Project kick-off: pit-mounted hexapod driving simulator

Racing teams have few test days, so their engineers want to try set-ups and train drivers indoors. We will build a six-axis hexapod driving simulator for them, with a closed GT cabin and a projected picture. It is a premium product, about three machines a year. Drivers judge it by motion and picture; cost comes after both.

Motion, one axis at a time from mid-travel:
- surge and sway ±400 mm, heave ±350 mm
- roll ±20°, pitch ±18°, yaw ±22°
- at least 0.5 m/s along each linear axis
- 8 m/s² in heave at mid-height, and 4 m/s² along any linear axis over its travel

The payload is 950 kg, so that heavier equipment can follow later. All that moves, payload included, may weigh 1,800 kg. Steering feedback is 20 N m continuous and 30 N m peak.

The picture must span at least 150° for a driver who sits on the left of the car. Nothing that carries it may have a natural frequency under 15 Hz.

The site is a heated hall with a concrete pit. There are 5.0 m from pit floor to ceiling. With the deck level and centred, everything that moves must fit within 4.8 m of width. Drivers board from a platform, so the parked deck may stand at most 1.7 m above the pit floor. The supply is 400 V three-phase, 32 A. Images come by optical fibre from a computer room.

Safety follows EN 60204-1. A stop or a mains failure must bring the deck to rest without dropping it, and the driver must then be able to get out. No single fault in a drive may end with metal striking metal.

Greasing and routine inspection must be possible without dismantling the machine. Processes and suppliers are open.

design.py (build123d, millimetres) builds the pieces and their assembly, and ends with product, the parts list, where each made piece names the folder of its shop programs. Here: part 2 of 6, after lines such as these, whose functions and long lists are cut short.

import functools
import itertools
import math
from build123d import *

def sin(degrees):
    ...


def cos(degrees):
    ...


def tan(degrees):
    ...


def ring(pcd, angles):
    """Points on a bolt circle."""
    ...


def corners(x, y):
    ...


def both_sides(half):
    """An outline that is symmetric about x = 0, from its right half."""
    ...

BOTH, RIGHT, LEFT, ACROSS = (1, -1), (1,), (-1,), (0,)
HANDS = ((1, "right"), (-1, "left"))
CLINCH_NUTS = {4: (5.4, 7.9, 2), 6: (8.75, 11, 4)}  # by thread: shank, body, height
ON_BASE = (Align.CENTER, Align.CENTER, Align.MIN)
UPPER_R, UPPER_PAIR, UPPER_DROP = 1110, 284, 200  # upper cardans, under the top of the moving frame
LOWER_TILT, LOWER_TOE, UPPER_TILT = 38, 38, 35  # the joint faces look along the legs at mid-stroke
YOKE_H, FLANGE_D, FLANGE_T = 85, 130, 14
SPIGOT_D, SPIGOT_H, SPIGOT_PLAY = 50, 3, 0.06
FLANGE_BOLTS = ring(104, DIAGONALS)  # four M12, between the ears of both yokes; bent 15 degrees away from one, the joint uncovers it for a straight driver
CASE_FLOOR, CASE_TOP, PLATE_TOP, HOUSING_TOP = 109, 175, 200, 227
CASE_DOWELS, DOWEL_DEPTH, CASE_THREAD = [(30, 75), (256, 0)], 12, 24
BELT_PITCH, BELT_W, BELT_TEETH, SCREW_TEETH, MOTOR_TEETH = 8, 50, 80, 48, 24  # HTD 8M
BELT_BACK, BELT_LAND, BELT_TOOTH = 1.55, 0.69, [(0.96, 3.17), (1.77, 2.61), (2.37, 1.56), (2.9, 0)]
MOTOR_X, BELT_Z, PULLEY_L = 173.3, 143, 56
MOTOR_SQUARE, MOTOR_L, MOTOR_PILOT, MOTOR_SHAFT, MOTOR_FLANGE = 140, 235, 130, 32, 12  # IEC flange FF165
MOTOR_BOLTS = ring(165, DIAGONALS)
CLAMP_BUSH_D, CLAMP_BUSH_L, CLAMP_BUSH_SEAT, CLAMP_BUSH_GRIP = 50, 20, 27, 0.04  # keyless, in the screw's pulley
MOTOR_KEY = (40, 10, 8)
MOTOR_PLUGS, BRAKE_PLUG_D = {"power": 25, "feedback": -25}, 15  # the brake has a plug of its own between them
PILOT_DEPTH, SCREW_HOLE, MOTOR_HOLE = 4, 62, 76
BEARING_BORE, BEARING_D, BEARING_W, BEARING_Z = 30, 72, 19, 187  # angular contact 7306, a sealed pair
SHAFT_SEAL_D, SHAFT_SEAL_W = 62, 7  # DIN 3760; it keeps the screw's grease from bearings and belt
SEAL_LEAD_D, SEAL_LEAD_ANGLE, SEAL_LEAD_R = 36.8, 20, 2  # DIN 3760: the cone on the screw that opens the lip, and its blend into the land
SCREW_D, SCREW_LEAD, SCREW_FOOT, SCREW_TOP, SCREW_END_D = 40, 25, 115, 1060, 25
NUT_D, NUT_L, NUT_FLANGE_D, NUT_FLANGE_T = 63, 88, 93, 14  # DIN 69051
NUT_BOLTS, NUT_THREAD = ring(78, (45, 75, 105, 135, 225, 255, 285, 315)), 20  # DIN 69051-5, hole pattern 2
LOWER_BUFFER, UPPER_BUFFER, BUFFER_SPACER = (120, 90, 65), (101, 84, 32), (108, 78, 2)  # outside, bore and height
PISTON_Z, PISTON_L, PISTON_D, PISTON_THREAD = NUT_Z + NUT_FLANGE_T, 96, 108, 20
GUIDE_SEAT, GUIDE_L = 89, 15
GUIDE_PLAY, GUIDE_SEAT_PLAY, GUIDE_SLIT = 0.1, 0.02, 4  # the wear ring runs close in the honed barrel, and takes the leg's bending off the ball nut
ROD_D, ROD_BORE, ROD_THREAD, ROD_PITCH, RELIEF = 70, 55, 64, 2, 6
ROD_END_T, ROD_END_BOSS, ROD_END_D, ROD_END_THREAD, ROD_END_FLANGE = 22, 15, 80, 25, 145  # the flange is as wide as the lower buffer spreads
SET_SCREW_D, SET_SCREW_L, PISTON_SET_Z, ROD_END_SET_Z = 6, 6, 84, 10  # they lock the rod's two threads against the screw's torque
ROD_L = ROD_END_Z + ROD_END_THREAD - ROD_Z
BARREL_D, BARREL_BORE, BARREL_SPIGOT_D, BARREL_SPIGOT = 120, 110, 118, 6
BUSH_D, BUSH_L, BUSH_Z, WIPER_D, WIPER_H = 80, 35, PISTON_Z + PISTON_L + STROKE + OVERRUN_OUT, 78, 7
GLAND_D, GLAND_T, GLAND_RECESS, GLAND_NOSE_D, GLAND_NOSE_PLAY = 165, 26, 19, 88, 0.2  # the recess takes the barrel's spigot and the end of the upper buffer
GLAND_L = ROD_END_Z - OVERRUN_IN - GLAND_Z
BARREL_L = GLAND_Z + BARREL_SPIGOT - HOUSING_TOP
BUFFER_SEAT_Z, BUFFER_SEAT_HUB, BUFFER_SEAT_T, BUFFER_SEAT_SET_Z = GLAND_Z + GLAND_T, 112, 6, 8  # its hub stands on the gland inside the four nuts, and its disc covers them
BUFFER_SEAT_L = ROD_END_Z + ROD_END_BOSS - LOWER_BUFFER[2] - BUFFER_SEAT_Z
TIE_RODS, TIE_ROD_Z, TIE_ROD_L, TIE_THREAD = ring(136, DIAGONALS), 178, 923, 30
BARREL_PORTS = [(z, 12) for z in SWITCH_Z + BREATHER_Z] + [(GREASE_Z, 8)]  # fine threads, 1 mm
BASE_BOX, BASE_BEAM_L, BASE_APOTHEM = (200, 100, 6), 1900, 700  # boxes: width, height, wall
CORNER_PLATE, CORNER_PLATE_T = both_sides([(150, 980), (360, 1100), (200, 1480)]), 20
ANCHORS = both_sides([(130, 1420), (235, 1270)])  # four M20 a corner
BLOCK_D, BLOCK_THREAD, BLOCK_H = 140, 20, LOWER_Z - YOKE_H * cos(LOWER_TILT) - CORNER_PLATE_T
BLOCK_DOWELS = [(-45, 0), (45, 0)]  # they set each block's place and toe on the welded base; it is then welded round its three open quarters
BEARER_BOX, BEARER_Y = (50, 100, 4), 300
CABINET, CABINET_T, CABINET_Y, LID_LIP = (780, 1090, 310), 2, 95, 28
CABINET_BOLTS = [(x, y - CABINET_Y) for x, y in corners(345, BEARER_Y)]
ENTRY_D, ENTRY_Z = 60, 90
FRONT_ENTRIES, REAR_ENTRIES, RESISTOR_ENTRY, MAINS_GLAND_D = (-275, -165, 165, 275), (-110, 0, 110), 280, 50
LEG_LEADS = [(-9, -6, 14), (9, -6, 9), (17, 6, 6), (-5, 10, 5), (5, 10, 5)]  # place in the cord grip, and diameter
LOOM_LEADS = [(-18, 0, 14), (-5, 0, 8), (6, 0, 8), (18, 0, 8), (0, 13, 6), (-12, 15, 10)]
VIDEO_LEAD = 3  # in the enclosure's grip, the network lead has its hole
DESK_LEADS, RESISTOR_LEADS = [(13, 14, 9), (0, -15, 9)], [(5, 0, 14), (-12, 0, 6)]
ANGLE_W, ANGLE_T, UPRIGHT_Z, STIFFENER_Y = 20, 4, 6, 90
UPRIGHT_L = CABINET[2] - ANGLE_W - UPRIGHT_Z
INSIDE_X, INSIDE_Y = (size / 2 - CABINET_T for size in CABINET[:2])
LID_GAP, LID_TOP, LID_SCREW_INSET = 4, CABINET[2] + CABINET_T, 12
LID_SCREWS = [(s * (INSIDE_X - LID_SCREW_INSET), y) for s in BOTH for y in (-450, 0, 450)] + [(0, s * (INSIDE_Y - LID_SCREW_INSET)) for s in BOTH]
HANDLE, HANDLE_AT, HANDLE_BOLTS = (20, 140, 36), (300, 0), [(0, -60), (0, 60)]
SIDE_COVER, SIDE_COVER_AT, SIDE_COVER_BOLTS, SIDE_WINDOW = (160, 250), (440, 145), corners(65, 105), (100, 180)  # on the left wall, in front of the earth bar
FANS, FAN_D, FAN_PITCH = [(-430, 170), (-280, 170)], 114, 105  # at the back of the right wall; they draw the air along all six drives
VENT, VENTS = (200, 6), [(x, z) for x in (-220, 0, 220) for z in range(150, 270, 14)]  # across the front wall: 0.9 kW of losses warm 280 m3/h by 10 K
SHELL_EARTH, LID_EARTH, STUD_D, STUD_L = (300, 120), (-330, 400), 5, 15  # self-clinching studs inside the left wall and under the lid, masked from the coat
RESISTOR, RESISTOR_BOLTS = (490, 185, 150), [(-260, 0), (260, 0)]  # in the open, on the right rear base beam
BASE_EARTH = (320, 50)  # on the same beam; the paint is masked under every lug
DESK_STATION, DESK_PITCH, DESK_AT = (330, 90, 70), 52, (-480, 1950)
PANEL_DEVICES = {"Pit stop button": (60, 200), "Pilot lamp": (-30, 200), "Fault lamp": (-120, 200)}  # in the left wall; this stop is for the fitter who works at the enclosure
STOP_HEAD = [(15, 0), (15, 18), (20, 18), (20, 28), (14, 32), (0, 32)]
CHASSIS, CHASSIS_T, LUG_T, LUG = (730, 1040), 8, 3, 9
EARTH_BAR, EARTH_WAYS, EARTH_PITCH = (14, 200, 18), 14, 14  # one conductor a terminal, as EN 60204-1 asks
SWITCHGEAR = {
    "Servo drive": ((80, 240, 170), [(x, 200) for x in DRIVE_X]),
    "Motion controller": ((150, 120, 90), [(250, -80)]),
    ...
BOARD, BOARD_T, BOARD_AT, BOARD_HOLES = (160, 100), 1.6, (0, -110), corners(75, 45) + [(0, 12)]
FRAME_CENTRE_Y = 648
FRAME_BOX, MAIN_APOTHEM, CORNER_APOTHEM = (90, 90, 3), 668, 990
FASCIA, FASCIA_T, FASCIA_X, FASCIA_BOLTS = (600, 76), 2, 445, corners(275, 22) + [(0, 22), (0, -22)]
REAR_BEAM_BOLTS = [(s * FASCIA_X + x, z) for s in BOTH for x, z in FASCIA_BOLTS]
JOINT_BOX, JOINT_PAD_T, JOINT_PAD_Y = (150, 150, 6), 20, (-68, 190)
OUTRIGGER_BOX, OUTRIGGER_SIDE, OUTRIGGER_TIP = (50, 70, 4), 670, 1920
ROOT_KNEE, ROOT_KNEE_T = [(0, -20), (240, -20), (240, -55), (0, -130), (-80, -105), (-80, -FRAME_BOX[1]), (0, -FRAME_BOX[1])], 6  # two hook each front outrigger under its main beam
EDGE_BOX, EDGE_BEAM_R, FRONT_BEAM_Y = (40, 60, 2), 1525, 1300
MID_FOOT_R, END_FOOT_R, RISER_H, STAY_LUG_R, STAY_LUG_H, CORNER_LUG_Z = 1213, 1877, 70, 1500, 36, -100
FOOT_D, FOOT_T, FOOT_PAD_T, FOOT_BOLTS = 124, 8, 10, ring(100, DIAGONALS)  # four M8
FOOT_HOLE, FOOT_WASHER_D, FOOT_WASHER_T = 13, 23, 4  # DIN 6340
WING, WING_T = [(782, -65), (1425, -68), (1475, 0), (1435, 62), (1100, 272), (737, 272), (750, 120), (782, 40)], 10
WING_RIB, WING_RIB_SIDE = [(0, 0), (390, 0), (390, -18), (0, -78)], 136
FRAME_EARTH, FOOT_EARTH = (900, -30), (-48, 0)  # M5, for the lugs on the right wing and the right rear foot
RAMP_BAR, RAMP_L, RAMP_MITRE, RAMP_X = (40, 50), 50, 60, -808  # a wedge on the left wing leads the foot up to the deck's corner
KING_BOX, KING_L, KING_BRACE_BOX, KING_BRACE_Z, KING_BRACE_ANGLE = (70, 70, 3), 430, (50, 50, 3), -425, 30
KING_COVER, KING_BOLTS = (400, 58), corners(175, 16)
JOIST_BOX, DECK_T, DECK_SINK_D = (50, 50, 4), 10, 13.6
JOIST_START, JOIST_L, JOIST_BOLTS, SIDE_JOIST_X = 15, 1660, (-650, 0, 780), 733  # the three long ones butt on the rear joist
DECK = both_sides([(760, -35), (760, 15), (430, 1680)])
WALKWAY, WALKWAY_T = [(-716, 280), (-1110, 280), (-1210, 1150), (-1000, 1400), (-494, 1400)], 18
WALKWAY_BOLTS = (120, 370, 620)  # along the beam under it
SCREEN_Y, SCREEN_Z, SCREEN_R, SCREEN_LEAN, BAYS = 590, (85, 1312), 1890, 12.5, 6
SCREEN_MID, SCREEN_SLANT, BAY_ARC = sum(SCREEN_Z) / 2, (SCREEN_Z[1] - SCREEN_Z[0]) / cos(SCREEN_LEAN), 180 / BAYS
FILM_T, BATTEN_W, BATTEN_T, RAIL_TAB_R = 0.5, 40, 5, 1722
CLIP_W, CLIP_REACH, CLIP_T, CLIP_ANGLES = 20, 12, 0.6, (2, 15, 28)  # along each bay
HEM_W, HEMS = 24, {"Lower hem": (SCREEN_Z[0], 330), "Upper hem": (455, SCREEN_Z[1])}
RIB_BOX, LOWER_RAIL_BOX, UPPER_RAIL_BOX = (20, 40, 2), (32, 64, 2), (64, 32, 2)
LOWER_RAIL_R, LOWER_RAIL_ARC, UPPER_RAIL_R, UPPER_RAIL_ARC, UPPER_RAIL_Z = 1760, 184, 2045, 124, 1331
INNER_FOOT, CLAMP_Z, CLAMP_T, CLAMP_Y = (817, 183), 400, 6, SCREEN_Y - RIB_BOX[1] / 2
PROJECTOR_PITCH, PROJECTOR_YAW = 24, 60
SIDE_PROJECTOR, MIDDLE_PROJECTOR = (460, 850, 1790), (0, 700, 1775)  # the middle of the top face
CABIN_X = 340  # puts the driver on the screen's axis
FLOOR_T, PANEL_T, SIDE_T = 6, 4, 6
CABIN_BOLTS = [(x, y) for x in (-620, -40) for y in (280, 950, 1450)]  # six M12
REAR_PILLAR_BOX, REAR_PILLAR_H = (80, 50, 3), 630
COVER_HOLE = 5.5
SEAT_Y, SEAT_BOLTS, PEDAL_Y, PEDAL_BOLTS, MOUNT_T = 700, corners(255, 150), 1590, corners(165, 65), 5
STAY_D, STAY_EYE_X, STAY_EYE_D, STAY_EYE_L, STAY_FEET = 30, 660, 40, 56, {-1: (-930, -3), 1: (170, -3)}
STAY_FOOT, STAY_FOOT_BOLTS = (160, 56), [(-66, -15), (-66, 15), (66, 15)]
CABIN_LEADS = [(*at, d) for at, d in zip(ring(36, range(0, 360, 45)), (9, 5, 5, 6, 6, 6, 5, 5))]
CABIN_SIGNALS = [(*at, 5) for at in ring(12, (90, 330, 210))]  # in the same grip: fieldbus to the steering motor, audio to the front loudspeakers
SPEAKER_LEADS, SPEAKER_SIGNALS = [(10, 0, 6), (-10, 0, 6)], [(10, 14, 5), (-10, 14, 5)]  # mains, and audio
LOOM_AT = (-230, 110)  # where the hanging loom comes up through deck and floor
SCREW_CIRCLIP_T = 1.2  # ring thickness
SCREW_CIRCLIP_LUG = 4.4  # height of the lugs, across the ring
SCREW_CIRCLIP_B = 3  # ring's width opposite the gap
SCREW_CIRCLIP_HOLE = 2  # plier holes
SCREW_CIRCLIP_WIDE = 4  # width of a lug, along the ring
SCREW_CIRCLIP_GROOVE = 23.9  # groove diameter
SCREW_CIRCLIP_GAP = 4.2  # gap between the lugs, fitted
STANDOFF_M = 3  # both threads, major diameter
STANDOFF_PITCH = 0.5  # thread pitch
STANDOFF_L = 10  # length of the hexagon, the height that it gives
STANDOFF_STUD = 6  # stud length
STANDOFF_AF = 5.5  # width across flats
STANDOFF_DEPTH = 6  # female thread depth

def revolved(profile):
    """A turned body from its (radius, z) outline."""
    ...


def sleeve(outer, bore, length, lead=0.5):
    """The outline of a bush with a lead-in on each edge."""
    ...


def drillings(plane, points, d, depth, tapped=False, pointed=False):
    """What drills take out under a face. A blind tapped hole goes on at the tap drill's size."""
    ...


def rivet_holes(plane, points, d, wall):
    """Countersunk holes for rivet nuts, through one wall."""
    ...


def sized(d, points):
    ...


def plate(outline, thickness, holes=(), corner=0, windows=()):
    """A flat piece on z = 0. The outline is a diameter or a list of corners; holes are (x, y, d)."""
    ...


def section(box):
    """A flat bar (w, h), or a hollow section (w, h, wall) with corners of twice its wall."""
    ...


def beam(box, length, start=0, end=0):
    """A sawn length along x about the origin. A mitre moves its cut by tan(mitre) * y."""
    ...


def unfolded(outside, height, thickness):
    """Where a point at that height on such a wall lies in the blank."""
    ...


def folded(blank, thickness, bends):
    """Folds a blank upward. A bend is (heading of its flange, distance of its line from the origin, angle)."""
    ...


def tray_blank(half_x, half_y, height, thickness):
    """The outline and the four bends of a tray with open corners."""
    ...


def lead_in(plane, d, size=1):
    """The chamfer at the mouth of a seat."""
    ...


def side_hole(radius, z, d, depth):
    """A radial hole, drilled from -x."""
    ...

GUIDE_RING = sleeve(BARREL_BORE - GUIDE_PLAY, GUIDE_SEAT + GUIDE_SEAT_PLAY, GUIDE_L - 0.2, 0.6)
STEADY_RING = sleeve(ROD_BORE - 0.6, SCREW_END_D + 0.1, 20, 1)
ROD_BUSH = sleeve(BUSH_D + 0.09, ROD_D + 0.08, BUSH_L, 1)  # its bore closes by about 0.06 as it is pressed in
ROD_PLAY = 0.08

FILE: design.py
def make_guide_ring():
    """Slit, so that the acetal grows round the piston when warm, and not against the barrel."""
    with BuildPart() as guide:
        add(revolved(GUIDE_RING))
        Box(BARREL_BORE, GUIDE_SLIT, GUIDE_L, align=(Align.MIN, Align.CENTER, Align.MIN), mode=Mode.SUBTRACT)
    return guide.part


def make_steady_ring():
    return revolved(STEADY_RING)


def make_rod_bush():
    return revolved(ROD_BUSH)


def rod_profile():
    rim, thread, bore, top = (ROD_D - ROD_PLAY) / 2, ROD_THREAD / 2, ROD_BORE / 2, ROD_L - ROD_END_THREAD
    return [(bore + 1, 0), (thread - 1.5, 0), (thread, 1.5), (thread, PISTON_THREAD - RELIEF), (thread - 1.5, PISTON_THREAD - RELIEF), (thread - 1.5, PISTON_THREAD), (rim - 0.5, PISTON_THREAD), (rim, PISTON_THREAD + 2),
            (rim, top - 2), (rim - 0.5, top), (thread - 1.5, top), (thread - 1.5, top + RELIEF), (thread, top + RELIEF), (thread, ROD_L - 1.5), (thread - 1.5, ROD_L), (bore + 1, ROD_L), (bore, ROD_L - 1), (bore, 1)]


def make_rod():
    return revolved(rod_profile())


def rod_end_profile():
    thread, rim, top, pilot, relief = ROD_THREAD / 2, ROD_END_FLANGE / 2, ROD_END_BOSS + ROD_END_T, SPIGOT_D / 2, ROD_END_THREAD + RELIEF
    return [(thread + 1, 0), (ROD_END_D / 2 - 2, 0), (ROD_END_D / 2, 2), (ROD_END_D / 2, ROD_END_BOSS), (rim - 1, ROD_END_BOSS), (rim, ROD_END_BOSS + 1), (rim, top - 1), (rim - 1, top), (pilot + 1, top), (pilot, top - 1), (pilot, relief + 1),
            (thread - 1, relief + 1), (thread - 1, relief), (thread + 0.5, relief), (thread + 0.5, ROD_END_THREAD), (thread, ROD_END_THREAD), (thread, 1)]


def make_rod_end():
    with BuildPart() as end:
        add(revolved(rod_end_profile()))
        add(drillings(Plane.XY.offset(ROD_END_BOSS + ROD_END_T), FLANGE_BOLTS, 12, ROD_END_T), mode=Mode.SUBTRACT)
        add(side_hole(ROD_END_D / 2, ROD_END_SET_Z, SET_SCREW_D, 12), mode=Mode.SUBTRACT)
    return end.part


def barrel_profile():
    bore, rim, spigot, step = BARREL_BORE / 2, BARREL_D / 2, BARREL_SPIGOT_D / 2 - 0.05, BARREL_L - BARREL_SPIGOT - 1
    return [(bore + 1, 0), (rim - 0.5, 0), (rim, 0.5), (rim, step - 1), (spigot, step), (spigot, BARREL_L - 0.5), (spigot - 0.5, BARREL_L), (bore + 0.5, BARREL_L), (bore, BARREL_L - 0.5), (bore, 1)]


def make_barrel():
    with BuildPart() as barrel:
        add(revolved(barrel_profile()))
        for z, d in BARREL_PORTS:
            add(side_hole(BARREL_D / 2, z - HOUSING_TOP, d, 10), mode=Mode.SUBTRACT)
    return barrel.part


def gland_profile():
    pilot, room, seat, rim = BARREL_SPIGOT_D / 2, BARREL_BORE / 2 + 0.5, BUSH_D / 2, GLAND_D / 2
    wiper, clear, nose = WIPER_D / 2, ROD_D / 2 + 0.5, (GLAND_NOSE_D - GLAND_NOSE_PLAY) / 2
    return [(pilot + 0.5, 0), (rim - 3, 0), (rim, 3), (rim, GLAND_T - 2), (rim - 2, GLAND_T), (nose + 1, GLAND_T), (nose, GLAND_T + 1), (nose, GLAND_L - 3), (nose - 1.5, GLAND_L),
            (wiper + 0.5, GLAND_L), (wiper, GLAND_L - 0.5), (wiper, GLAND_L - WIPER_H), (clear, GLAND_L - WIPER_H), (clear, GLAND_RECESS + BUSH_L), (seat, GLAND_RECESS + BUSH_L), (seat, GLAND_RECESS + 1),
            (seat + 1, GLAND_RECESS), (room - 3, GLAND_RECESS), (room, GLAND_RECESS - 3), (room, BARREL_SPIGOT), (pilot, BARREL_SPIGOT), (pilot, 0.5)]


def make_gland():
    with BuildPart() as gland:
        add(revolved(gland_profile()))
        add(drillings(Plane.XY.offset(GLAND_T), TIE_RODS, 13, GLAND_T), mode=Mode.SUBTRACT)
    return gland.part


def buffer_seat_profile():
    bore, hub, rim, under = GLAND_NOSE_D / 2, BUFFER_SEAT_HUB / 2, GLAND_D / 2, BUFFER_SEAT_L - BUFFER_SEAT_T
    return [(bore + 1.5, 0), (hub - 0.5, 0), (hub, 0.5), (hub, under - 1), (hub + 1, under), (rim - 0.5, under), (rim, under + 0.5), (rim, BUFFER_SEAT_L - 1), (rim - 1, BUFFER_SEAT_L),
            (bore + 0.5, BUFFER_SEAT_L), (bore, BUFFER_SEAT_L - 0.5), (bore, 1.5)]


def make_buffer_seat():
    with BuildPart() as seat:
        add(revolved(buffer_seat_profile()))
        add(side_hole(BUFFER_SEAT_HUB / 2, BUFFER_SEAT_SET_Z, SET_SCREW_D, 15), mode=Mode.SUBTRACT)
    return seat.part


def make_tie_rod():
    return revolved([(0, 0), (5, 0), (6, 1), (6, TIE_ROD_L - 1), (5, TIE_ROD_L), (0, TIE_ROD_L)])


def make_wiper():
    a, b = ROD_D / 2, WIPER_D / 2
    return revolved([(a + 2, 0), (b - 0.5, 0), (b, 0.5), (b, WIPER_H), (a + 1, WIPER_H + 3), (a - 0.05, WIPER_H + 3), (a + 2, WIPER_H - 2)])


def make_lower_buffer():
    return revolved(sleeve(*LOWER_BUFFER, 1))


def make_upper_buffer():
    return revolved(sleeve(*UPPER_BUFFER, 1))


def make_buffer_spacer():
    """Bonded between the two upper rings, so that they don't buckle."""
    outside, bore, thickness = BUFFER_SPACER
    return plate(outside, thickness, [(0, 0, bore)])


def make_bearing_outer_ring():
    return revolved(sleeve(BEARING_D, 51.1, BEARING_W, 1))


def make_bearing_inner_ring():
    """With its balls and cage, drawn as the ring that they fill"""
    a, w = BEARING_BORE / 2, BEARING_W
    return revolved([(a + 1, 0), (22, 0), (22, 3), (25.5, 3), (25.5, w - 3), (22, w - 3), (22, w), (a + 1, w), (a, w - 1), (a, 1)])


def make_lock_nut():
    with BuildPart() as nut:
        add(revolved(sleeve(45, BEARING_BORE, 7)))
        with PolarLocations(22.5, 4):
            Box(4, 5, 20, mode=Mode.SUBTRACT)
    return nut.part


def make_motor_key():
    """DIN 6885 A, or its keyway."""
    length, width, height = MOTOR_KEY
    with BuildPart() as key:
        with BuildSketch():
            SlotOverall(length, width)
        extrude(amount=height)
    return key.part


def make_clamp_bush():
    """Its screws draw taper rings into a press fit on shaft and hub; they are drawn tightened, and as one"""
    with BuildPart() as bush:
        add(revolved(sleeve(CLAMP_BUSH_D + CLAMP_BUSH_GRIP, SCREW_END_D - CLAMP_BUSH_GRIP, CLAMP_BUSH_L)))
        with BuildSketch():
            with PolarLocations((CLAMP_BUSH_D + SCREW_END_D) / 4, 8):
                Circle(5)
                RegularPolygon(2.5, 6, major_radius=False, mode=Mode.SUBTRACT)
        extrude(amount=-6)
    return bush.part


def make_shaft_seal():
    lip, rim, w = SCREW_D / 2 - 0.03, SHAFT_SEAL_D / 2, SHAFT_SEAL_W
    return revolved([(lip + 1.5, 0), (rim, 0), (rim, w - 0.5), (rim - 0.5, w), (rim - 2, w), (rim - 2, 2), (lip + 4, 2), (lip + 3, w - 1), (lip + 1, w - 1), (lip, w - 2)])


MOTOR_KEY_AT = Pos(MOTOR_SHAFT / 2 - 5, 0, BELT_Z - PLATE_TOP) * Rot(0, 90, 0)


def make_ball_screw():
    end, journal, rim, shoulder = SCREW_END_D / 2, BEARING_BORE / 2, SCREW_D / 2, BEARING_Z + 2 * BEARING_W
    pulley, groove = BELT_Z + PULLEY_L / 2, SCREW_TOP + 20
    land = shoulder + (SCREW_D - SEAL_LEAD_D) / 2 / tan(SEAL_LEAD_ANGLE)
    with BuildPart() as screw:
        add(revolved([(0, SCREW_FOOT), (end - 1, SCREW_FOOT), (end, SCREW_FOOT + 1), (end, pulley), (journal - 1, pulley), (journal, pulley + 1), (journal, shoulder), (SEAL_LEAD_D / 2, shoulder), (rim, land),
                      (rim, SCREW_TOP), (end, SCREW_TOP), (end, groove), (11.95, groove), (11.95, groove + 1.3), (end, groove + 1.3), (end, groove + 4), (end - 1, groove + 5), (0, groove + 5)]))
        fillet(screw.edges().filter_by(GeomType.CIRCLE).filter_by_position(Axis.Z, land - 0.1, land + 0.1), SEAL_LEAD_R)
    return screw.part


def make_ball_nut():
    bore, body = SCREW_D / 2 + 0.03, NUT_D / 2 - 0.02
    with BuildPart() as nut:
        add(revolved([(bore, 0), (NUT_FLANGE_D / 2, 0), (NUT_FLANGE_D / 2, NUT_FLANGE_T), (body, NUT_FLANGE_T), (body, NUT_L - 1), (body - 1, NUT_L), (bore, NUT_L)]))
        add(drillings(Plane.XY.offset(NUT_FLANGE_T), NUT_BOLTS, 9, NUT_FLANGE_T), mode=Mode.SUBTRACT)
    return nut.part


def make_screw_circlip():
    inner = SCREW_CIRCLIP_GROOVE / 2  # it sits on the groove's floor
    across = SCREW_CIRCLIP_GAP / 2 + SCREW_CIRCLIP_WIDE / 2  # from the middle to a plier hole
    with BuildPart() as ring:
        with BuildSketch() as flat:
            with Locations((0, 0.2 * SCREW_CIRCLIP_B)):
                Circle(inner + 0.8 * SCREW_CIRCLIP_B)  # off centre: the ring thins towards its lugs
            with Locations((-across, -0.6 * inner), (across, -0.6 * inner)):
                Rectangle(SCREW_CIRCLIP_WIDE, inner + SCREW_CIRCLIP_LUG, align=(Align.CENTER, Align.MAX))
            Circle(inner + SCREW_CIRCLIP_LUG, mode=Mode.INTERSECT)
            Circle(inner, mode=Mode.SUBTRACT)
            Rectangle(SCREW_CIRCLIP_GAP, inner + 2 * SCREW_CIRCLIP_LUG, align=(Align.CENTER, Align.MAX), mode=Mode.SUBTRACT)
            fillet(flat.vertices(), 0.15 * SCREW_CIRCLIP_B)
            down = math.sqrt((inner + SCREW_CIRCLIP_LUG - SCREW_CIRCLIP_HOLE) ** 2 - across**2)
            with Locations((-across, -down), (across, -down)):
                Circle(SCREW_CIRCLIP_HOLE / 2, mode=Mode.SUBTRACT)  # for the pliers
        extrude(amount=SCREW_CIRCLIP_T)
    return ring.part


def pitch_radius(teeth):
    return teeth * BELT_PITCH / (2 * math.pi)


BELT_LEAN = math.asin((pitch_radius(SCREW_TEETH) - pitch_radius(MOTOR_TEETH)) / MOTOR_X)


def belt_point(s, h):
    """The point s along the pitch line, clockwise from the top of the screw's pulley, and h outside it."""
    r1, r2, a = pitch_radius(SCREW_TEETH), pitch_radius(MOTOR_TEETH), BELT_LEAN
    run, wrap = MOTOR_X * math.cos(a), r2 * (math.pi - 2 * a)
    if s < run:
        return (r1 + h) * math.sin(a) + s * math.cos(a), (r1 + h) * math.cos(a) - s * math.sin(a)
    if s < run + wrap:
        t = math.pi / 2 - a - (s - run) / r2
        return MOTOR_X + (r2 + h) * math.cos(t), (r2 + h) * math.sin(t)
    s -= run + wrap
    if s < run:
        return MOTOR_X + (r2 + h) * math.sin(a) - s * math.cos(a), -(r2 + h) * math.cos(a) - s * math.sin(a)
    t = a - math.pi / 2 - (s - run) / r1
    return (r1 + h) * math.cos(t), (r1 + h) * math.sin(t)


def make_belt():
    half = [(u, -BELT_LAND - depth) for u, depth in BELT_TOOTH]
    teeth = [belt_point((k + 0.5) * BELT_PITCH + u, h) for k in range(BELT_TEETH) for u, h in [(-u, h) for u, h in reversed(half)] + half]
    r1, r2 = pitch_radius(SCREW_TEETH) + BELT_BACK, pitch_radius(MOTOR_TEETH) + BELT_BACK
    a, b = (r1 * math.sin(BELT_LEAN), r1 * math.cos(BELT_LEAN)), (MOTOR_X + r2 * math.sin(BELT_LEAN), r2 * math.cos(BELT_LEAN))
    with BuildPart() as belt:
        with BuildLine() as back:
            Line(a, b)
            ThreePointArc(b, (MOTOR_X + r2, 0), (b[0], -b[1]))
            Line((b[0], -b[1]), (a[0], -a[1]))
            ThreePointArc((a[0], -a[1]), (-r1, 0), a)
        extrude(Face(back.wire(), [Wire.make_polygon(teeth)]), amount=BELT_W, dir=(0, 0, 1))
    return belt.part


def pulley(teeth, bore, tooth_at):
    """An HTD 8M pulley about its middle, with a groove toward the belt's tooth at tooth_at."""
    rim = pitch_radius(teeth) - BELT_LAND
    with BuildPart() as wheel:
        with BuildSketch():
            Circle(rim - 0.03)
            Circle(bore / 2, mode=Mode.SUBTRACT)
            with PolarLocations(rim, teeth, math.degrees(math.atan2(tooth_at[1], tooth_at[0]))):
                Polygon((0.3, 3.2), (-2.4, 2.3), (-3.5, 1), (-3.5, -1), (-2.4, -2.3), (0.3, -3.2), align=None, mode=Mode.SUBTRACT)
        extrude(amount=PULLEY_L / 2, both=True)
    return wheel.part


def make_screw_pulley():
    with BuildPart() as wheel:
        add(pulley(SCREW_TEETH, SCREW_END_D, belt_point((BELT_TEETH - 10.5) * BELT_PITCH, 0)))
        with Locations((0, 0, -PULLEY_L / 2)):
            Cylinder(CLAMP_BUSH_D / 2, CLAMP_BUSH_SEAT, align=ON_BASE, mode=Mode.SUBTRACT)
    return wheel.part


def make_motor_pulley():
    (x, y), rim = belt_point(26.5 * BELT_PITCH, 0), pitch_radius(MOTOR_TEETH) - BELT_LAND
    with BuildPart() as wheel:
        add(pulley(MOTOR_TEETH, MOTOR_SHAFT, (x - MOTOR_X, y)))
        with Locations((0, 0, -PULLEY_L / 2), (0, 0, PULLEY_L / 2 - 2)):
            add(plate(2 * rim + 7, 2, [(0, 0, MOTOR_SHAFT)]))
        add(side_hole(rim, 0, SET_SCREW_D, rim), mode=Mode.SUBTRACT)
        Box(MOTOR_SHAFT / 2 + 3.3, MOTOR_KEY[1], PULLEY_L, align=(Align.MIN, Align.CENTER, Align.CENTER), mode=Mode.SUBTRACT)
    return wheel.part


def make_motor_stator():
    """The flange face is z = 0; the plugs look back toward it."""
    with BuildPart() as motor:
        add(plate(corners(MOTOR_SQUARE / 2, MOTOR_SQUARE / 2), MOTOR_FLANGE, sized(11, MOTOR_BOLTS), 8))
        with BuildSketch(Plane.XY.offset(MOTOR_FLANGE)) as body:
            Rectangle(MOTOR_SQUARE, MOTOR_SQUARE)
            chamfer(body.vertices(), 38)
        extrude(amount=MOTOR_L - MOTOR_FLANGE)
        add(revolved([(0, 0), (MOTOR_PILOT / 2 - 0.02, 0), (MOTOR_PILOT / 2 - 0.02, -3), (MOTOR_PILOT / 2 - 0.5, -3.5), (0, -3.5)]))
        with Locations(*[(MOTOR_SQUARE / 2 + 16, y, MOTOR_L - 30) for y in MOTOR_PLUGS.values()]):
            Box(32, 30, 30)
            Cylinder(13, 55, align=(Align.CENTER, Align.CENTER, Align.MAX))
        with Locations((MOTOR_SQUARE / 2 + 16, 0, MOTOR_L - 30)):
            Box(32, 30, 20)
            Cylinder(BRAKE_PLUG_D / 2, 55, align=(Align.CENTER, Align.CENTER, Align.MAX))
        add(revolved([(0, -4), (17.55, -4), (17.55, 29.9), (40.5, 29.9), (40.5, 200.1), (12.55, 200.1), (12.55, MOTOR_L), (0, MOTOR_L)]), mode=Mode.SUBTRACT)
    return motor.part


def make_motor_rotor():
    shaft, end, shoulder = MOTOR_SHAFT / 2, BELT_Z - PULLEY_L / 2 - PLATE_TOP, BELT_Z + PULLEY_L / 2 - PLATE_TOP
    with BuildPart() as rotor:
        add(revolved([(0, end), (shaft - 1, end), (shaft, end + 1), (shaft, shoulder), (17.5, shoulder), (17.5, 30), (40, 30), (40, 200), (12.5, 200), (12.5, MOTOR_L + 10), (0, MOTOR_L + 10)]))
        add(MOTOR_KEY_AT * make_motor_key(), mode=Mode.SUBTRACT)
    return rotor.part


def make_encoder_cap():
    return revolved([(62, 0), (68, 0), (67, 32), (61, 38), (0, 38), (0, 33), (62, 30)])


def make_limit_switch():
    """M12 x 1; z = 0 is where its lock nut seats. It is set 1.1 off the piston."""
    with BuildPart() as switch:
        add(revolved([(0, -4.9), (6, -4.9), (6, 22), (7.5, 22), (7.5, 38), (4, 40), (0, 40)]))
        with BuildSketch():
            RegularPolygon(8.5, 6, major_radius=False)
        extrude(amount=4)
    return switch.part


def make_grease_plug():
    with BuildPart() as plug:
        add(revolved([(0, -4.5), (4, -4.5), (4, 0), (6, 0), (6, 3), (0, 3)]))
        with BuildSketch(Plane.XY.offset(3)):
            RegularPolygon(2, 6, major_radius=False)
        extrude(amount=-4, mode=Mode.SUBTRACT)
    return plug.part


def make_breather():
    """Its porous disc is drawn as seven holes"""
    with BuildPart() as breather:
        with BuildSketch():
            RegularPolygon(7.5, 6, major_radius=False)
        extrude(amount=5)
        add(revolved([(4.5, -4.5), (6, -4.5), (6, 0), (4.5, 0)]))
        add(drillings(Plane.XY.offset(5), [(0, 0), *ring(6, range(0, 360, 60))], 2.5, 5), mode=Mode.SUBTRACT)
    return breather.part


def make_dowel():
    return revolved([(0, 0), (3.5, 0), (4, 1), (4, 23), (3.5, 24), (0, 24)])


# ======== Base
def block_place(leg):
    return Pos(leg.base_yoke.offset(-YOKE_H).origin) * Rot(0, 0, leg.toe + 90)


def plate_dowels():
    return [tuple((Rot(0, 0, 90 - leg.corner) * block_place(leg) * Pos(*at)).position)[:2] for leg in LEGS[:2] for at in BLOCK_DOWELS]


def make_corner_plate():
    return plate(CORNER_PLATE, CORNER_PLATE_T, sized(22, ANCHORS) + sized(8, plate_dowels()), 30)


def make_base_beam():
    return beam(BASE_BOX, BASE_BEAM_L)


def make_resistor_beam():
    """A base beam, tapped for the braking resistor and the base's earth lug."""
    top = Plane.XY.offset(BASE_BOX[1] / 2)
    with BuildPart() as bar:
        add(make_base_beam())
        add(drillings(top, RESISTOR_BOLTS, 6, BASE_BOX[2]) + drillings(top, [BASE_EARTH], 5, BASE_BOX[2]), mode=Mode.SUBTRACT)
    return bar.part


def bearer(y):
    with BuildPart() as bar:
        add(beam(BEARER_BOX, 2 * (BASE_APOTHEM - BASE_BOX[0] / 2 + y * sin(30)) / cos(30), -30, 30))
        add(rivet_holes(Plane.XY.offset(BEARER_BOX[1] / 2), [(x, 0) for x, _ in CABINET_BOLTS[:2]], 8, BEARER_BOX[2]), mode=Mode.SUBTRACT)
    return bar.part


def make_front_bearer():
    return bearer(BEARER_Y)


def make_rear_bearer():
    return bearer(-BEARER_Y)


def make_corner_block():
    """The origin is the middle of the slanted joint face."""
    face = Plane(Rot(LOWER_TILT, 0, 0))
    with BuildPart() as block:
        with Locations((0, 0, -BLOCK_H)):
            Cylinder(BLOCK_D / 2, 2 * BLOCK_H, align=ON_BASE)
        split(bisect_by=face, keep=Keep.BOTTOM)
        add(drillings(face, [(0, 0)], SPIGOT_D, PILOT_DEPTH), mode=Mode.SUBTRACT)
        add(lead_in(face, SPIGOT_D), mode=Mode.SUBTRACT)
        add(drillings(face, FLANGE_BOLTS, 12, BLOCK_THREAD, tapped=True), mode=Mode.SUBTRACT)
        add(drillings(Plane((0, 0, -BLOCK_H), (1, 0, 0), (0, 0, -1)), BLOCK_DOWELS, 8.2, DOWEL_DEPTH + 1, pointed=True), mode=Mode.SUBTRACT)
    return block.part


def make_anchor():
    """Stud, washer and nut; z = 0 is under the washer. The 170 mm bonded into the slab are left out"""
    with BuildPart() as anchor:
        add(revolved([(0, -CORNER_PLATE_T), (10, -CORNER_PLATE_T), (10, 0), (18.5, 0), (18.5, 3), (10, 3), (10, 29), (9, 30), (0, 30)]))
        with BuildSketch(Plane.XY.offset(3)):
            RegularPolygon(15, 6, major_radius=False)
        extrude(amount=18)
    return anchor.part


# ======== Pit enclosure
def enclosure_blank():
    half_x, half_y, height = CABINET[0] / 2, CABINET[1] / 2, CABINET[2]
    outline, bends = tray_blank(half_x, half_y, height, CABINET_T)
    end, side = functools.partial(unfolded, half_y, thickness=CABINET_T), functools.partial(unfolded, half_x, thickness=CABINET_T)
    holes = sized(9, CABINET_BOLTS) + [(-side(SHELL_EARTH[1]), SHELL_EARTH[0], STUD_D)]
    holes += [(x, s * end(ENTRY_Z), ENTRY_D) for s, entries in ((1, FRONT_ENTRIES), (-1, (*REAR_ENTRIES, RESISTOR_ENTRY))) for x in entries] + [(0, end(ENTRY_Z), MAINS_GLAND_D + 0.5)]
    holes += [(-side(z), y, CLINCH_NUTS[4][0]) for y, z in shifted(SIDE_COVER_BOLTS, *SIDE_COVER_AT)]
    holes += [(-side(z), y, 22.3) for y, z in PANEL_DEVICES.values()]  # IEC 60947-5-1 cut-outs
    holes += [(side(z + v), y + u, d) for y, z in FANS for u, v, d in [(0, 0, FAN_D), *sized(4.5, corners(FAN_PITCH / 2, FAN_PITCH / 2))]]
    vents = [shifted(corners(VENT[0] / 2, VENT[1] / 2), x, end(z)) for x, z in VENTS]
    window = [(-side(z), y) for y, z in shifted(corners(SIDE_WINDOW[0] / 2, SIDE_WINDOW[1] / 2), *SIDE_COVER_AT)]
    return plate(outline, CABINET_T, holes, windows=[*vents, window]), CABINET_T, bends


def make_enclosure():
    return folded(*enclosure_blank())


def angle_bar(length, screws=()):
    """Along x about the origin, with its heel on the axis; the leg along y is tapped for the lid."""
    with BuildPart() as bar:
        with BuildSketch(Plane.YZ):
            Rectangle(ANGLE_W, ANGLE_T, align=Align.MIN)
            Rectangle(ANGLE_T, ANGLE_W, align=Align.MIN)
        extrude(amount=length / 2, both=True)
        for x in screws:
            add(drillings(Plane.XY.offset(ANGLE_T), [(x, LID_SCREW_INSET)], 4, ANGLE_T), mode=Mode.SUBTRACT)
    return bar.part


def make_upright_angle():
    return angle_bar(UPRIGHT_L)


def make_side_rim():
    return angle_bar(2 * INSIDE_Y, [y for x, y in LID_SCREWS if x > 0])


def make_end_rim():
    return angle_bar(2 * (INSIDE_X - ANGLE_W), [0])


def make_side_cover():
    return plate(corners(SIDE_COVER[0] / 2, SIDE_COVER[1] / 2), CABINET_T, sized(4.5, SIDE_COVER_BOLTS), 6)


def make_lid_handle():
    w, length, h = HANDLE
    with BuildPart() as handle:
        with BuildSketch(Plane.YZ):
            RectangleRounded(length, 2 * h, 20)
            RectangleRounded(length - 2 * w, 2 * h - w, 10, mode=Mode.SUBTRACT)
        extrude(amount=w / 2, both=True)
        split(bisect_by=Plane.XY, keep=Keep.TOP)
        add(drillings(Plane((0, 0, 0), (1, 0, 0), (0, 0, -1)), HANDLE_BOLTS, 5, 12), mode=Mode.SUBTRACT)
    return handle.part


def enclosure_lid_blank():
    half_x, half_y = (size / 2 + CABINET_T + LID_GAP for size in CABINET[:2])
    outline, bends = tray_blank(half_x, half_y, LID_LIP, CABINET_T)
    holes = sized(COVER_HOLE, LID_SCREWS + shifted(HANDLE_BOLTS, *HANDLE_AT)) + [(LID_EARTH[0], -LID_EARTH[1], STUD_D)]
    return plate(outline, CABINET_T, holes), CABINET_T, bends


def make_enclosure_lid():
    return folded(*enclosure_lid_blank())

def lugs(size, at=(0, 0)):
    return [(at[0], at[1] + s * (size[1] / 2 + LUG)) for s in BOTH]


EARTH_STUD = (-315, 490)


def make_chassis_plate():
    holes = [hole for size, places in SWITCHGEAR.values() for at in places for hole in sized(5, lugs(size, at))]
    holes += [(BOARD_AT[0] + x, BOARD_AT[1] + y, 3) for x, y in BOARD_HOLES] + sized(9, CABINET_BOLTS) + sized(5, [EARTH_STUD])
    return plate(corners(CHASSIS[0] / 2, CHASSIS[1] / 2), CHASSIS_T, holes, 10)


def switchgear(size):
    """A panel-mounted unit on two lugs, with a row of terminals at each end of its top."""
    w, d, h = size
    with BuildPart() as unit:
        add(plate(corners(w / 2, d / 2 + 2 * LUG), LUG_T, sized(5.5, lugs(size))))
        Box(w, d, h - 12, align=ON_BASE)
        with Locations(*[(0, s * (d / 2 - 15), 0) for s in BOTH]):
            Box(w - 10, 20, h, align=ON_BASE)
    return unit.part


def make_servo_drive():
    return switchgear(SWITCHGEAR["Servo drive"][0])


def make_motion_controller():
    return switchgear(SWITCHGEAR["Motion controller"][0])


def make_safety_relay():
    return switchgear(SWITCHGEAR["Safety relay"][0])


def make_contactor():
    return switchgear(SWITCHGEAR["Contactor"][0])


def make_control_supply():
    return switchgear(SWITCHGEAR["Control supply"][0])


def make_mains_filter():
    return switchgear(SWITCHGEAR["Mains filter"][0])


def make_main_isolator():
    return switchgear(SWITCHGEAR["Main isolator"][0])


def make_control_breaker():
    return switchgear(SWITCHGEAR["Control breaker"][0])


def make_deck_breaker():
    return switchgear(SWITCHGEAR["Deck breaker"][0])


def make_brake_chopper():
    return switchgear(SWITCHGEAR["Brake chopper"][0])


def make_settling_brake():
    return switchgear(SWITCHGEAR["Settling brake"][0])


def make_battery_unit():
    return switchgear(SWITCHGEAR["Battery unit"][0])


def make_return_battery():
    return switchgear(SWITCHGEAR["Return battery"][0])


def make_brake_release():
    return switchgear(SWITCHGEAR["Brake release"][0])


def make_feed_block():
    return switchgear(SWITCHGEAR["Feed block"][0])


def make_earth_bar():
    w, d, h = EARTH_BAR
    with BuildPart() as bar:
        add(plate(corners(w / 2, d / 2 + 2 * LUG), LUG_T, sized(5.5, lugs(EARTH_BAR))))
        Box(w, d, h - 4, align=ON_BASE)
        with GridLocations(0, EARTH_PITCH, 1, EARTH_WAYS):
            Cylinder(4.5, h, align=ON_BASE)
    return bar.part


def make_braking_resistor():
    """Its slotted cage."""
    length, w, h = RESISTOR
    with BuildPart() as cage:
        add(plate(corners(RESISTOR_BOLTS[1][0] + LUG, w / 2 - 20), LUG_T, sized(6.6, RESISTOR_BOLTS)))
        Box(length, w, h, align=ON_BASE)
        with Locations((0, 0, h)), GridLocations(30, 0, 13, 1):
            Box(8, w - 40, 10, mode=Mode.SUBTRACT)
    return cage.part


def make_desk_station():
    """From the left: stop, reset and return buttons, limit override key, leg selector, lowering key. Return and both keys act only while they are held."""
    length, w, h = DESK_STATION
    stop, *others = [((k - 2.5) * DESK_PITCH, 0, h) for k in range(6)]
    with BuildPart() as station:
        add(plate(corners(length / 2, w / 2), h, corner=8))
        with Locations(stop):
            add(revolved([(0, 0), *STOP_HEAD]))
        with Locations(*others):
            Cylinder(14, 12, align=ON_BASE)
        with Locations(*others[2:]):
            Box(22, 3, 34, align=ON_BASE)
    return station.part


def make_earth_stud():
    return revolved([(0, 0), (STUD_D / 2, 0), (STUD_D / 2, STUD_L - 0.6), (STUD_D / 2 - 0.6, STUD_L), (0, STUD_L)])


def make_earth_lug():
    return plate([(-7, -7), (30, -7), (30, 7), (-7, 7)], LUG_T, [(0, 0, 5.3)], 4)


def make_limit_board():
    return plate(corners(BOARD[0] / 2, BOARD[1] / 2), BOARD_T, sized(3.2, BOARD_HOLES))


def make_standoff():
    up, down = (Align.CENTER, Align.CENTER, Align.MIN), (Align.CENTER, Align.CENTER, Align.MAX)
    with BuildPart() as standoff:
        Cylinder(0.59 * STANDOFF_AF, STANDOFF_L, align=up)
        chamfer(standoff.edges().filter_by(GeomType.CIRCLE), 0.08 * STANDOFF_AF)  # turned ends, which cut the hexagon's corners
        with BuildSketch():
            RegularPolygon(STANDOFF_AF / 2, 6, major_radius=False, rotation=30)
        extrude(amount=STANDOFF_L, mode=Mode.INTERSECT)
        with Locations((0, 0, STANDOFF_L)):
            Cylinder(STANDOFF_M / 2, STANDOFF_DEPTH, align=down, mode=Mode.SUBTRACT)  # female thread, at its major diameter
        Cylinder(STANDOFF_M / 2 - 0.65 * STANDOFF_PITCH, 1.5 * STANDOFF_PITCH, align=down)  # undercut
        with Locations((0, 0, -1.5 * STANDOFF_PITCH)):
            Cylinder(STANDOFF_M / 2, STANDOFF_STUD - 1.5 * STANDOFF_PITCH, align=down)  # stud
        chamfer(standoff.edges().group_by(Axis.Z)[0], 0.6 * STANDOFF_PITCH)
    return standoff.part


def cord_grip(wall, leads):
    """About the middle of the wall that it sits in; the groove has room for the coat."""
    a, t = ENTRY_D / 2, wall / 2 + 0.1
    with BuildPart() as grip:
        add(revolved([(0, -t - 6), (a - 1, -t - 6), (a + 3, -t - 1), (a + 3, -t), (a, -t), (a, t), (a + 3, t), (a + 3, t + 1), (a - 1, t + 6), (0, t + 6)]))
        for x, y, d in leads:
            with Locations((x, y)):
                Hole(d / 2)
    return grip.part


def make_leg_grip():
    return cord_grip(CABINET_T, LEG_LEADS)


def make_loom_grip():
    return cord_grip(CABINET_T, LOOM_LEADS + DESK_LEADS)


def make_resistor_grip():
    return cord_grip(CABINET_T, RESISTOR_LEADS)


def make_floor_grip():
    return cord_grip(FLOOR_T, LOOM_LEADS)


def make_tank_grip():
    return cord_grip(PANEL_T, [lead for k, lead in enumerate(LOOM_LEADS) if k != VIDEO_LEAD])


def make_cabin_grip():
    return cord_grip(PANEL_T, CABIN_LEADS + CABIN_SIGNALS)


def make_speaker_grip():
    return cord_grip(PANEL_T, SPEAKER_LEADS + SPEAKER_SIGNALS)


def make_mains_gland():
    """M50 x 1.5, closed on the supply cable."""
    with BuildPart() as gland:
        add(revolved([(0, -10), (MAINS_GLAND_D / 2, -10), (MAINS_GLAND_D / 2, 32), (20, 39), (0, 39)]))
        with BuildSketch(Plane.XY, Plane.XY.offset(16)):
            RegularPolygon(27.5, 6, major_radius=False)
        extrude(amount=9.4)
        Hole(15)
    return gland.part


def make_gland_nut():
    with BuildPart() as nut:
        with BuildSketch():
            RegularPolygon(30, 6, major_radius=False)
            Circle(MAINS_GLAND_D / 2, mode=Mode.SUBTRACT)
        extrude(amount=5)
    return nut.part


def grommet(a, t):
    return revolved([(a - 4, -t - 3), (a + 4, -t - 3), (a + 4, -t), (a, -t), (a, 0), (a + 4, 0), (a + 4, 3), (a - 4, 3)])


def make_fan():
    with BuildPart() as fan:
        add(plate(corners(60, 60), 38, sized(4, corners(FAN_PITCH / 2, FAN_PITCH / 2)), 6))
        with BuildSketch():  # the finger guard's slots
            for radius in (56, 46, 36):
                Circle(radius)
                Circle(radius - 7, mode=Mode.SUBTRACT)
            Rectangle(120, 6, mode=Mode.SUBTRACT)
            Rectangle(6, 120, mode=Mode.SUBTRACT)
        extrude(amount=38, mode=Mode.SUBTRACT)
    return fan.part


def panel_device(head):
    """A 22 mm device; the panel's face is z = 0."""
    return revolved([(0, -45), (11, -45), (11, 0), *head])


def make_device_nut():
    return revolved(sleeve(30, 22, 7))


def make_pit_stop_button():
    return panel_device(STOP_HEAD)


def make_pilot_lamp():
    return panel_device([(14.5, 0), (14.5, 6), (10, 13), (0, 14)])


def make_fault_lamp():
    return make_pilot_lamp()


# ======== Moving frame and deck
def from_centre(heading, radial, sideways, z=0):
    """A point of the deck, given along and across a heading from the middle of the moving frame."""
    return Vector(radial, sideways, z).rotate(Axis.Z, heading) + (0, FRAME_CENTRE_Y, 0)


def across(heading, radial, z, sideways=0):
    """The place of a beam that lies across a heading, with its y outward."""
    return Pos(from_centre(heading, radial, sideways, z)) * Rot(0, 0, heading - 90)


MAIN_BEAM_L = 2 * (CORNER_APOTHEM - MAIN_APOTHEM * sin(30)) / cos(30)
OUTRIGGER_ROOT = MAIN_APOTHEM + FRAME_BOX[0] / 2
RAIL_BOLTS = [from_centre(30, math.sqrt(RAIL_TAB_R**2 - (s * OUTRIGGER_SIDE + (FRAME_CENTRE_Y - SCREEN_Y) * cos(30)) ** 2) - (FRAME_CENTRE_Y - SCREEN_Y) * sin(30), s * OUTRIGGER_SIDE) for s in BOTH]


def make_main_beam():
    return beam(FRAME_BOX, MAIN_BEAM_L, -30, 30)


def make_rear_beam():
    """A main beam, drilled for the two fascias."""
    with BuildPart() as bar:
        add(make_main_beam())
        add(rivet_holes(Plane((0, FRAME_BOX[0] / 2, 0), (1, 0, 0), (0, 1, 0)), REAR_BEAM_BOLTS, 5, FRAME_BOX[2]), mode=Mode.SUBTRACT)
    return bar.part


def make_fascia():
    return plate(corners(FASCIA[0] / 2, FASCIA[1] / 2), FASCIA_T, sized(5.5, FASCIA_BOLTS), 4)


def make_walkway_beam():
    """The left main beam, drilled for the walking panel."""
    place = across(150, MAIN_APOTHEM, -FRAME_BOX[1] / 2).inverse()
    with BuildPart() as bar:
        add(make_main_beam())
        add(rivet_holes(Plane(place), walkway_bolts(), 6, FRAME_BOX[2]), mode=Mode.SUBTRACT)
    return bar.part


def walkway_bolts():
    return [tuple(from_centre(150, MAIN_APOTHEM, along))[:2] for along in WALKWAY_BOLTS]


def make_corner_beam():
    return beam(FRAME_BOX, 2 * (MAIN_APOTHEM - CORNER_APOTHEM * sin(30)) / cos(30), -30, 30)


def make_joint_block():
    """Its y is up; the two joint pads close its ends."""
    back = YOKE_H + JOINT_PAD_T
    half = UPPER_PAIR / 2 - back * sin(UPPER_TILT) + (UPPER_DROP - back * cos(UPPER_TILT) - JOINT_BOX[0] / 2) / tan(UPPER_TILT)
    return beam(JOINT_BOX, 2 * half, UPPER_TILT - 90, 90 - UPPER_TILT)


def make_joint_pad():
    """The joint face is its top; y runs up the slope."""
    half, (low, high) = JOINT_BOX[1] / 2 - 1, JOINT_PAD_Y
    with BuildPart() as pad:
        add(plate(both_sides([(half, low), (half, high)]), JOINT_PAD_T, [(0, 0, SPIGOT_D), *sized(12, FLANGE_BOLTS)], 8))
        add(lead_in(Plane.XY.offset(JOINT_PAD_T), SPIGOT_D), mode=Mode.SUBTRACT)
    return pad.part


def outrigger(bolt):
    middle = (OUTRIGGER_ROOT + OUTRIGGER_TIP) / 2
    along = (bolt - from_centre(30, middle, 0)).dot(Vector(cos(30), sin(30)))
    with BuildPart() as bar:
        add(beam(OUTRIGGER_BOX, OUTRIGGER_TIP - OUTRIGGER_ROOT))
        add(rivet_holes(Plane.XY.offset(OUTRIGGER_BOX[1] / 2), [(along, 0)], 8, OUTRIGGER_BOX[2]), mode=Mode.SUBTRACT)
    return bar.part


def make_front_outrigger():
    return outrigger(RAIL_BOLTS[0])


def make_side_outrigger():
    return outrigger(RAIL_BOLTS[1])


def make_root_knee():
    return plate(ROOT_KNEE, ROOT_KNEE_T, corner=3)


def make_cross_beam():
    """Through the middle of the frame, under the three joists"""
    return beam(FRAME_BOX, (2 * MAIN_APOTHEM - FRAME_BOX[0]) / cos(30), 30, -30)


def make_edge_beam():
    return beam(EDGE_BOX, 2 * OUTRIGGER_SIDE - OUTRIGGER_BOX[0])


def make_front_beam():
    return beam(EDGE_BOX, 2 * (FRONT_BEAM_Y * cos(30) - OUTRIGGER_SIDE - OUTRIGGER_BOX[0] / 2) / sin(30), -60, 60)


def make_riser():
    return beam(OUTRIGGER_BOX, RISER_H)


def make_stay_lug():
    return beam(OUTRIGGER_BOX, STAY_LUG_H)


def make_tube_plug():
    return end_plug(OUTRIGGER_BOX)


def make_pillar_plug():
    return end_plug(REAR_PILLAR_BOX)


def make_joist_plug():
    return end_plug(JOIST_BOX)


def make_king_plug():
    return end_plug(KING_BOX)


def make_rail_plug():
    return end_plug(LOWER_RAIL_BOX, 10)


def end_plug(box, depth=16):
    """Its ribs are drawn as pressed flat against the wall"""
    w, h, wall = box
    with BuildPart() as plug:
        with BuildSketch(Plane.YZ):
            RectangleRounded(w, h, 2 * wall)
        extrude(amount=4)
        with BuildSketch(Plane.YZ):
            RectangleRounded(w - 2 * wall, h - 2 * wall, wall)
            RectangleRounded(w - 3 * wall, h - 3 * wall, wall / 2, mode=Mode.SUBTRACT)
        extrude(amount=-depth)
    return plug.part


def make_foot_pad():
    return plate(FOOT_D + 6, FOOT_PAD_T, sized(8, FOOT_BOLTS))


def wing(side):
    holes = [(p.X, p.Y, 8) for name, place in foot_places(side).items() if name in ("rear foot", "inner foot") for p in [(place * Pos(*bolt)).position for bolt in FOOT_BOLTS]]
    return plate([(side * x, y) for x, y in WING], WING_T, holes + sized(5, [FRAME_EARTH] * (side > 0)), 25)


def make_wing_right():
    return wing(1)


def make_wing_left():
    return wing(-1)


def make_toe_ramp():
    return beam(RAMP_BAR, RAMP_L, RAMP_MITRE)


def make_wing_rib():
    windows = [[(20, -14), (95, -14), (20, -60)], [(120, -16), (170, -38), (65, -54)], [(150, -12), (270, -12), (205, -34)]]
    return plate(WING_RIB, WING_T, corner=2, windows=windows)


def make_king_post():
    with BuildPart() as post:
        add(beam(KING_BOX, KING_L))
        add(rivet_holes(Plane.XY.offset(KING_BOX[1] / 2), KING_BOLTS, 5, KING_BOX[2]), mode=Mode.SUBTRACT)
    return post.part


def make_king_cover():
    return plate(corners(KING_COVER[0] / 2, KING_COVER[1] / 2), FASCIA_T, sized(5.5, KING_BOLTS), 4)


KING_BRACE_L = (-KING_BRACE_Z - FRAME_BOX[1]) / sin(KING_BRACE_ANGLE)


def make_king_brace():
    return beam(KING_BRACE_BOX, KING_BRACE_L, KING_BRACE_ANGLE, KING_BRACE_ANGLE - 90)


def joist(length, bolts, mitre=0):
    with BuildPart() as bar:
        add(beam(JOIST_BOX, length, mitre))
        add(rivet_holes(Plane.XY.offset(JOIST_BOX[1] / 2), [(x, 0) for x in bolts], 6, JOIST_BOX[2]), mode=Mode.SUBTRACT)
    return bar.part


JOIST_SLANT = math.degrees(math.atan2(DECK[1][0] - DECK[2][0], DECK[2][1] - DECK[1][1]))
JOISTS = {  # length, screws along it, places
    "Rear joist": (1520, (-730, -250, 250, 730), [Pos(0, JOIST_START - JOIST_BOX[0] / 2, JOIST_BOX[1] / 2)]),
    "Long joist": (JOIST_L, JOIST_BOLTS, [Pos(0, JOIST_START + JOIST_L / 2, JOIST_BOX[1] / 2) * Rot(0, 0, 90)]),
    **{f"Side joist {hand}": (JOIST_L, JOIST_BOLTS, [Pos(s * SIDE_JOIST_X, JOIST_START, JOIST_BOX[1] / 2) * Rot(0, 0, 90 + s * JOIST_SLANT) * Pos(JOIST_L / 2, 0)]) for s, hand in HANDS},
}
DECK_BOLTS = [tuple((place * Pos(x, 0)).position)[:2] for _, bolts, places in JOISTS.values() for place in places for x in bolts]


def make_rear_joist():
    return joist(*JOISTS["Rear joist"][:2])


def make_long_joist():
    return joist(*JOISTS["Long joist"][:2])


def make_side_joist_right():
    return joist(JOIST_L, JOIST_BOLTS, JOIST_SLANT)


def make_side_joist_left():
    return joist(JOIST_L, JOIST_BOLTS, -JOIST_SLANT)


def make_deck_plate():
    holes = sized(6.6, DECK_BOLTS) + [(CABIN_X + x, y, d) for x, y, d in [*sized(13, CABIN_BOLTS), (*LOOM_AT, ENTRY_D + 14)]]
    holes += sized(8, shifted(SEAT_BOLTS, 0, SEAT_Y) + shifted(PEDAL_BOLTS, 0, PEDAL_Y))
    holes += [(CABIN_X + x + u, y + v, 8) for x, y in STAY_FEET.values() for u, v in STAY_FOOT_BOLTS]
    with BuildPart() as deck:
        add(plate(DECK, DECK_T, holes, 10))
        add([lead_in(Plane((x, y, DECK_T)), 6.6, (DECK_SINK_D - 6.6) / 2) for x, y in DECK_BOLTS], mode=Mode.SUBTRACT)  # for ISO 10642 M6
    return deck.part


def make_walking_panel():
    with BuildPart() as panel:
        with BuildSketch() as face:
            Polygon(*WALKWAY, align=None)
            fillet(face.vertices().filter_by(lambda v: v.X < -900 and v.Y > 1000), 260)
            with Locations(*walkway_bolts()):
                Circle(3.3, mode=Mode.SUBTRACT)
        extrude(amount=WALKWAY_T, dir=(0, 0, 1))
    return panel.part


# ======== Screen
RIB_SLOPE = Vector(sin(SCREEN_LEAN), 0, cos(SCREEN_LEAN))
CLOTH = Plane((SCREEN_R, 0, SCREEN_MID), (cos(SCREEN_LEAN), 0, -sin(SCREEN_LEAN)), RIB_SLOPE)  # the middle of its right edge: x behind it, z up its slope


def screen_band(middle, width, behind, thickness):
    """The (radius, z) corners of a band that leans with the cloth."""
    points = [CLOTH.from_local_coords((behind + thickness / 2 + u, 0, middle + v)) for u, v in corners(thickness / 2, width / 2)]
    return [(p.X, p.Z) for p in points]


def batten_section(end):
    return screen_band(end * (SCREEN_SLANT - BATTEN_W) / 2, BATTEN_W, FILM_T, BATTEN_T)


def cone_band(outline, arc):
    with BuildPart() as band:
        with BuildSketch(Plane.XZ):
            Polygon(*outline, align=None)
        revolve(axis=Axis.Z, revolution_arc=arc)
    return band.part


def make_screen_film():
    return cone_band(screen_band(0, SCREEN_SLANT, 0, FILM_T), 180)


def hem(low, high):
    """Along x from its lower end."""
    length = (high - low) / cos(SCREEN_LEAN)
    return plate(shifted(corners(length / 2, HEM_W / 2), length / 2, 0), FILM_T)


def make_lower_hem():
    return hem(*HEMS["Lower hem"])


def make_upper_hem():
    return hem(*HEMS["Upper hem"])


def make_upper_batten():
    return cone_band(batten_section(1), 90)


def make_lower_batten():
    return cone_band(batten_section(-1), 90)


def make_cloth_clip():
    """Sprung open over batten and cloth, whose edge is z = 0."""
    grip = FILM_T + BATTEN_T
    with BuildPart() as clip:
        with Locations((0, 0, -CLIP_REACH)):
            Box(grip + 2 * CLIP_T, CLIP_W, CLIP_REACH + CLIP_T, align=ON_BASE)
            fillet(clip.edges().filter_by(Axis.Y).group_by(Axis.Z)[-1], CLIP_T)
            Box(grip, CLIP_W, CLIP_REACH, align=ON_BASE, mode=Mode.SUBTRACT)
    return clip.part


def on_rib(z, behind):
    """The radius at height z of a line that lies so far behind a rib's front face."""
    return SCREEN_R + (z - SCREEN_MID) * tan(SCREEN_LEAN) + (FILM_T + BATTEN_T + behind) / cos(SCREEN_LEAN)


def make_screen_rib():
    return beam(RIB_BOX, (UPPER_RAIL_Z - LOWER_RAIL_BOX[1]) / cos(SCREEN_LEAN), SCREEN_LEAN, SCREEN_LEAN)


def rail(box, radius, arc):
    """Rolled about z, symmetric about +y."""
    with BuildPart() as hoop:
        revolve(Rot(0, 0, 90 - arc / 2) * (Plane.XZ * Pos(radius, box[1] / 2) * section(box)), Axis.Z, arc)
    return hoop.part


def make_lower_rail():
    return rail(LOWER_RAIL_BOX, LOWER_RAIL_R, LOWER_RAIL_ARC)


def make_rail_tab():
    """About its screw; x points at the rail."""
    reach = math.sqrt((LOWER_RAIL_R - LOWER_RAIL_BOX[0] / 2) ** 2 - 20**2) - RAIL_TAB_R
    return plate([(-16, -14), (reach, -20), (reach, 20), (-16, 14)], FOOT_T, [(0, 0, FOOT_HOLE)])


def make_upper_rail():
    return rail(UPPER_RAIL_BOX, UPPER_RAIL_R, UPPER_RAIL_ARC)


def make_screen_clamp():
    return plate(corners(55, 36), CLAMP_T, corner=12)


# ======== Truss and the round braces of the moving frame
UP, DOWN = Vector(0, 0, 1), Vector(0, 0, -1)


def projector_place(side):
    """The top face of a projector, which looks along its y."""
    x, y, z = SIDE_PROJECTOR if side else MIDDLE_PROJECTOR
    return Pos(side * x, y, z) * Rot(0, 0, -side * PROJECTOR_YAW) * Rot(-PROJECTOR_PITCH, 0, 0)


def heading_of(degrees):
    return Vector(cos(degrees), sin(degrees))
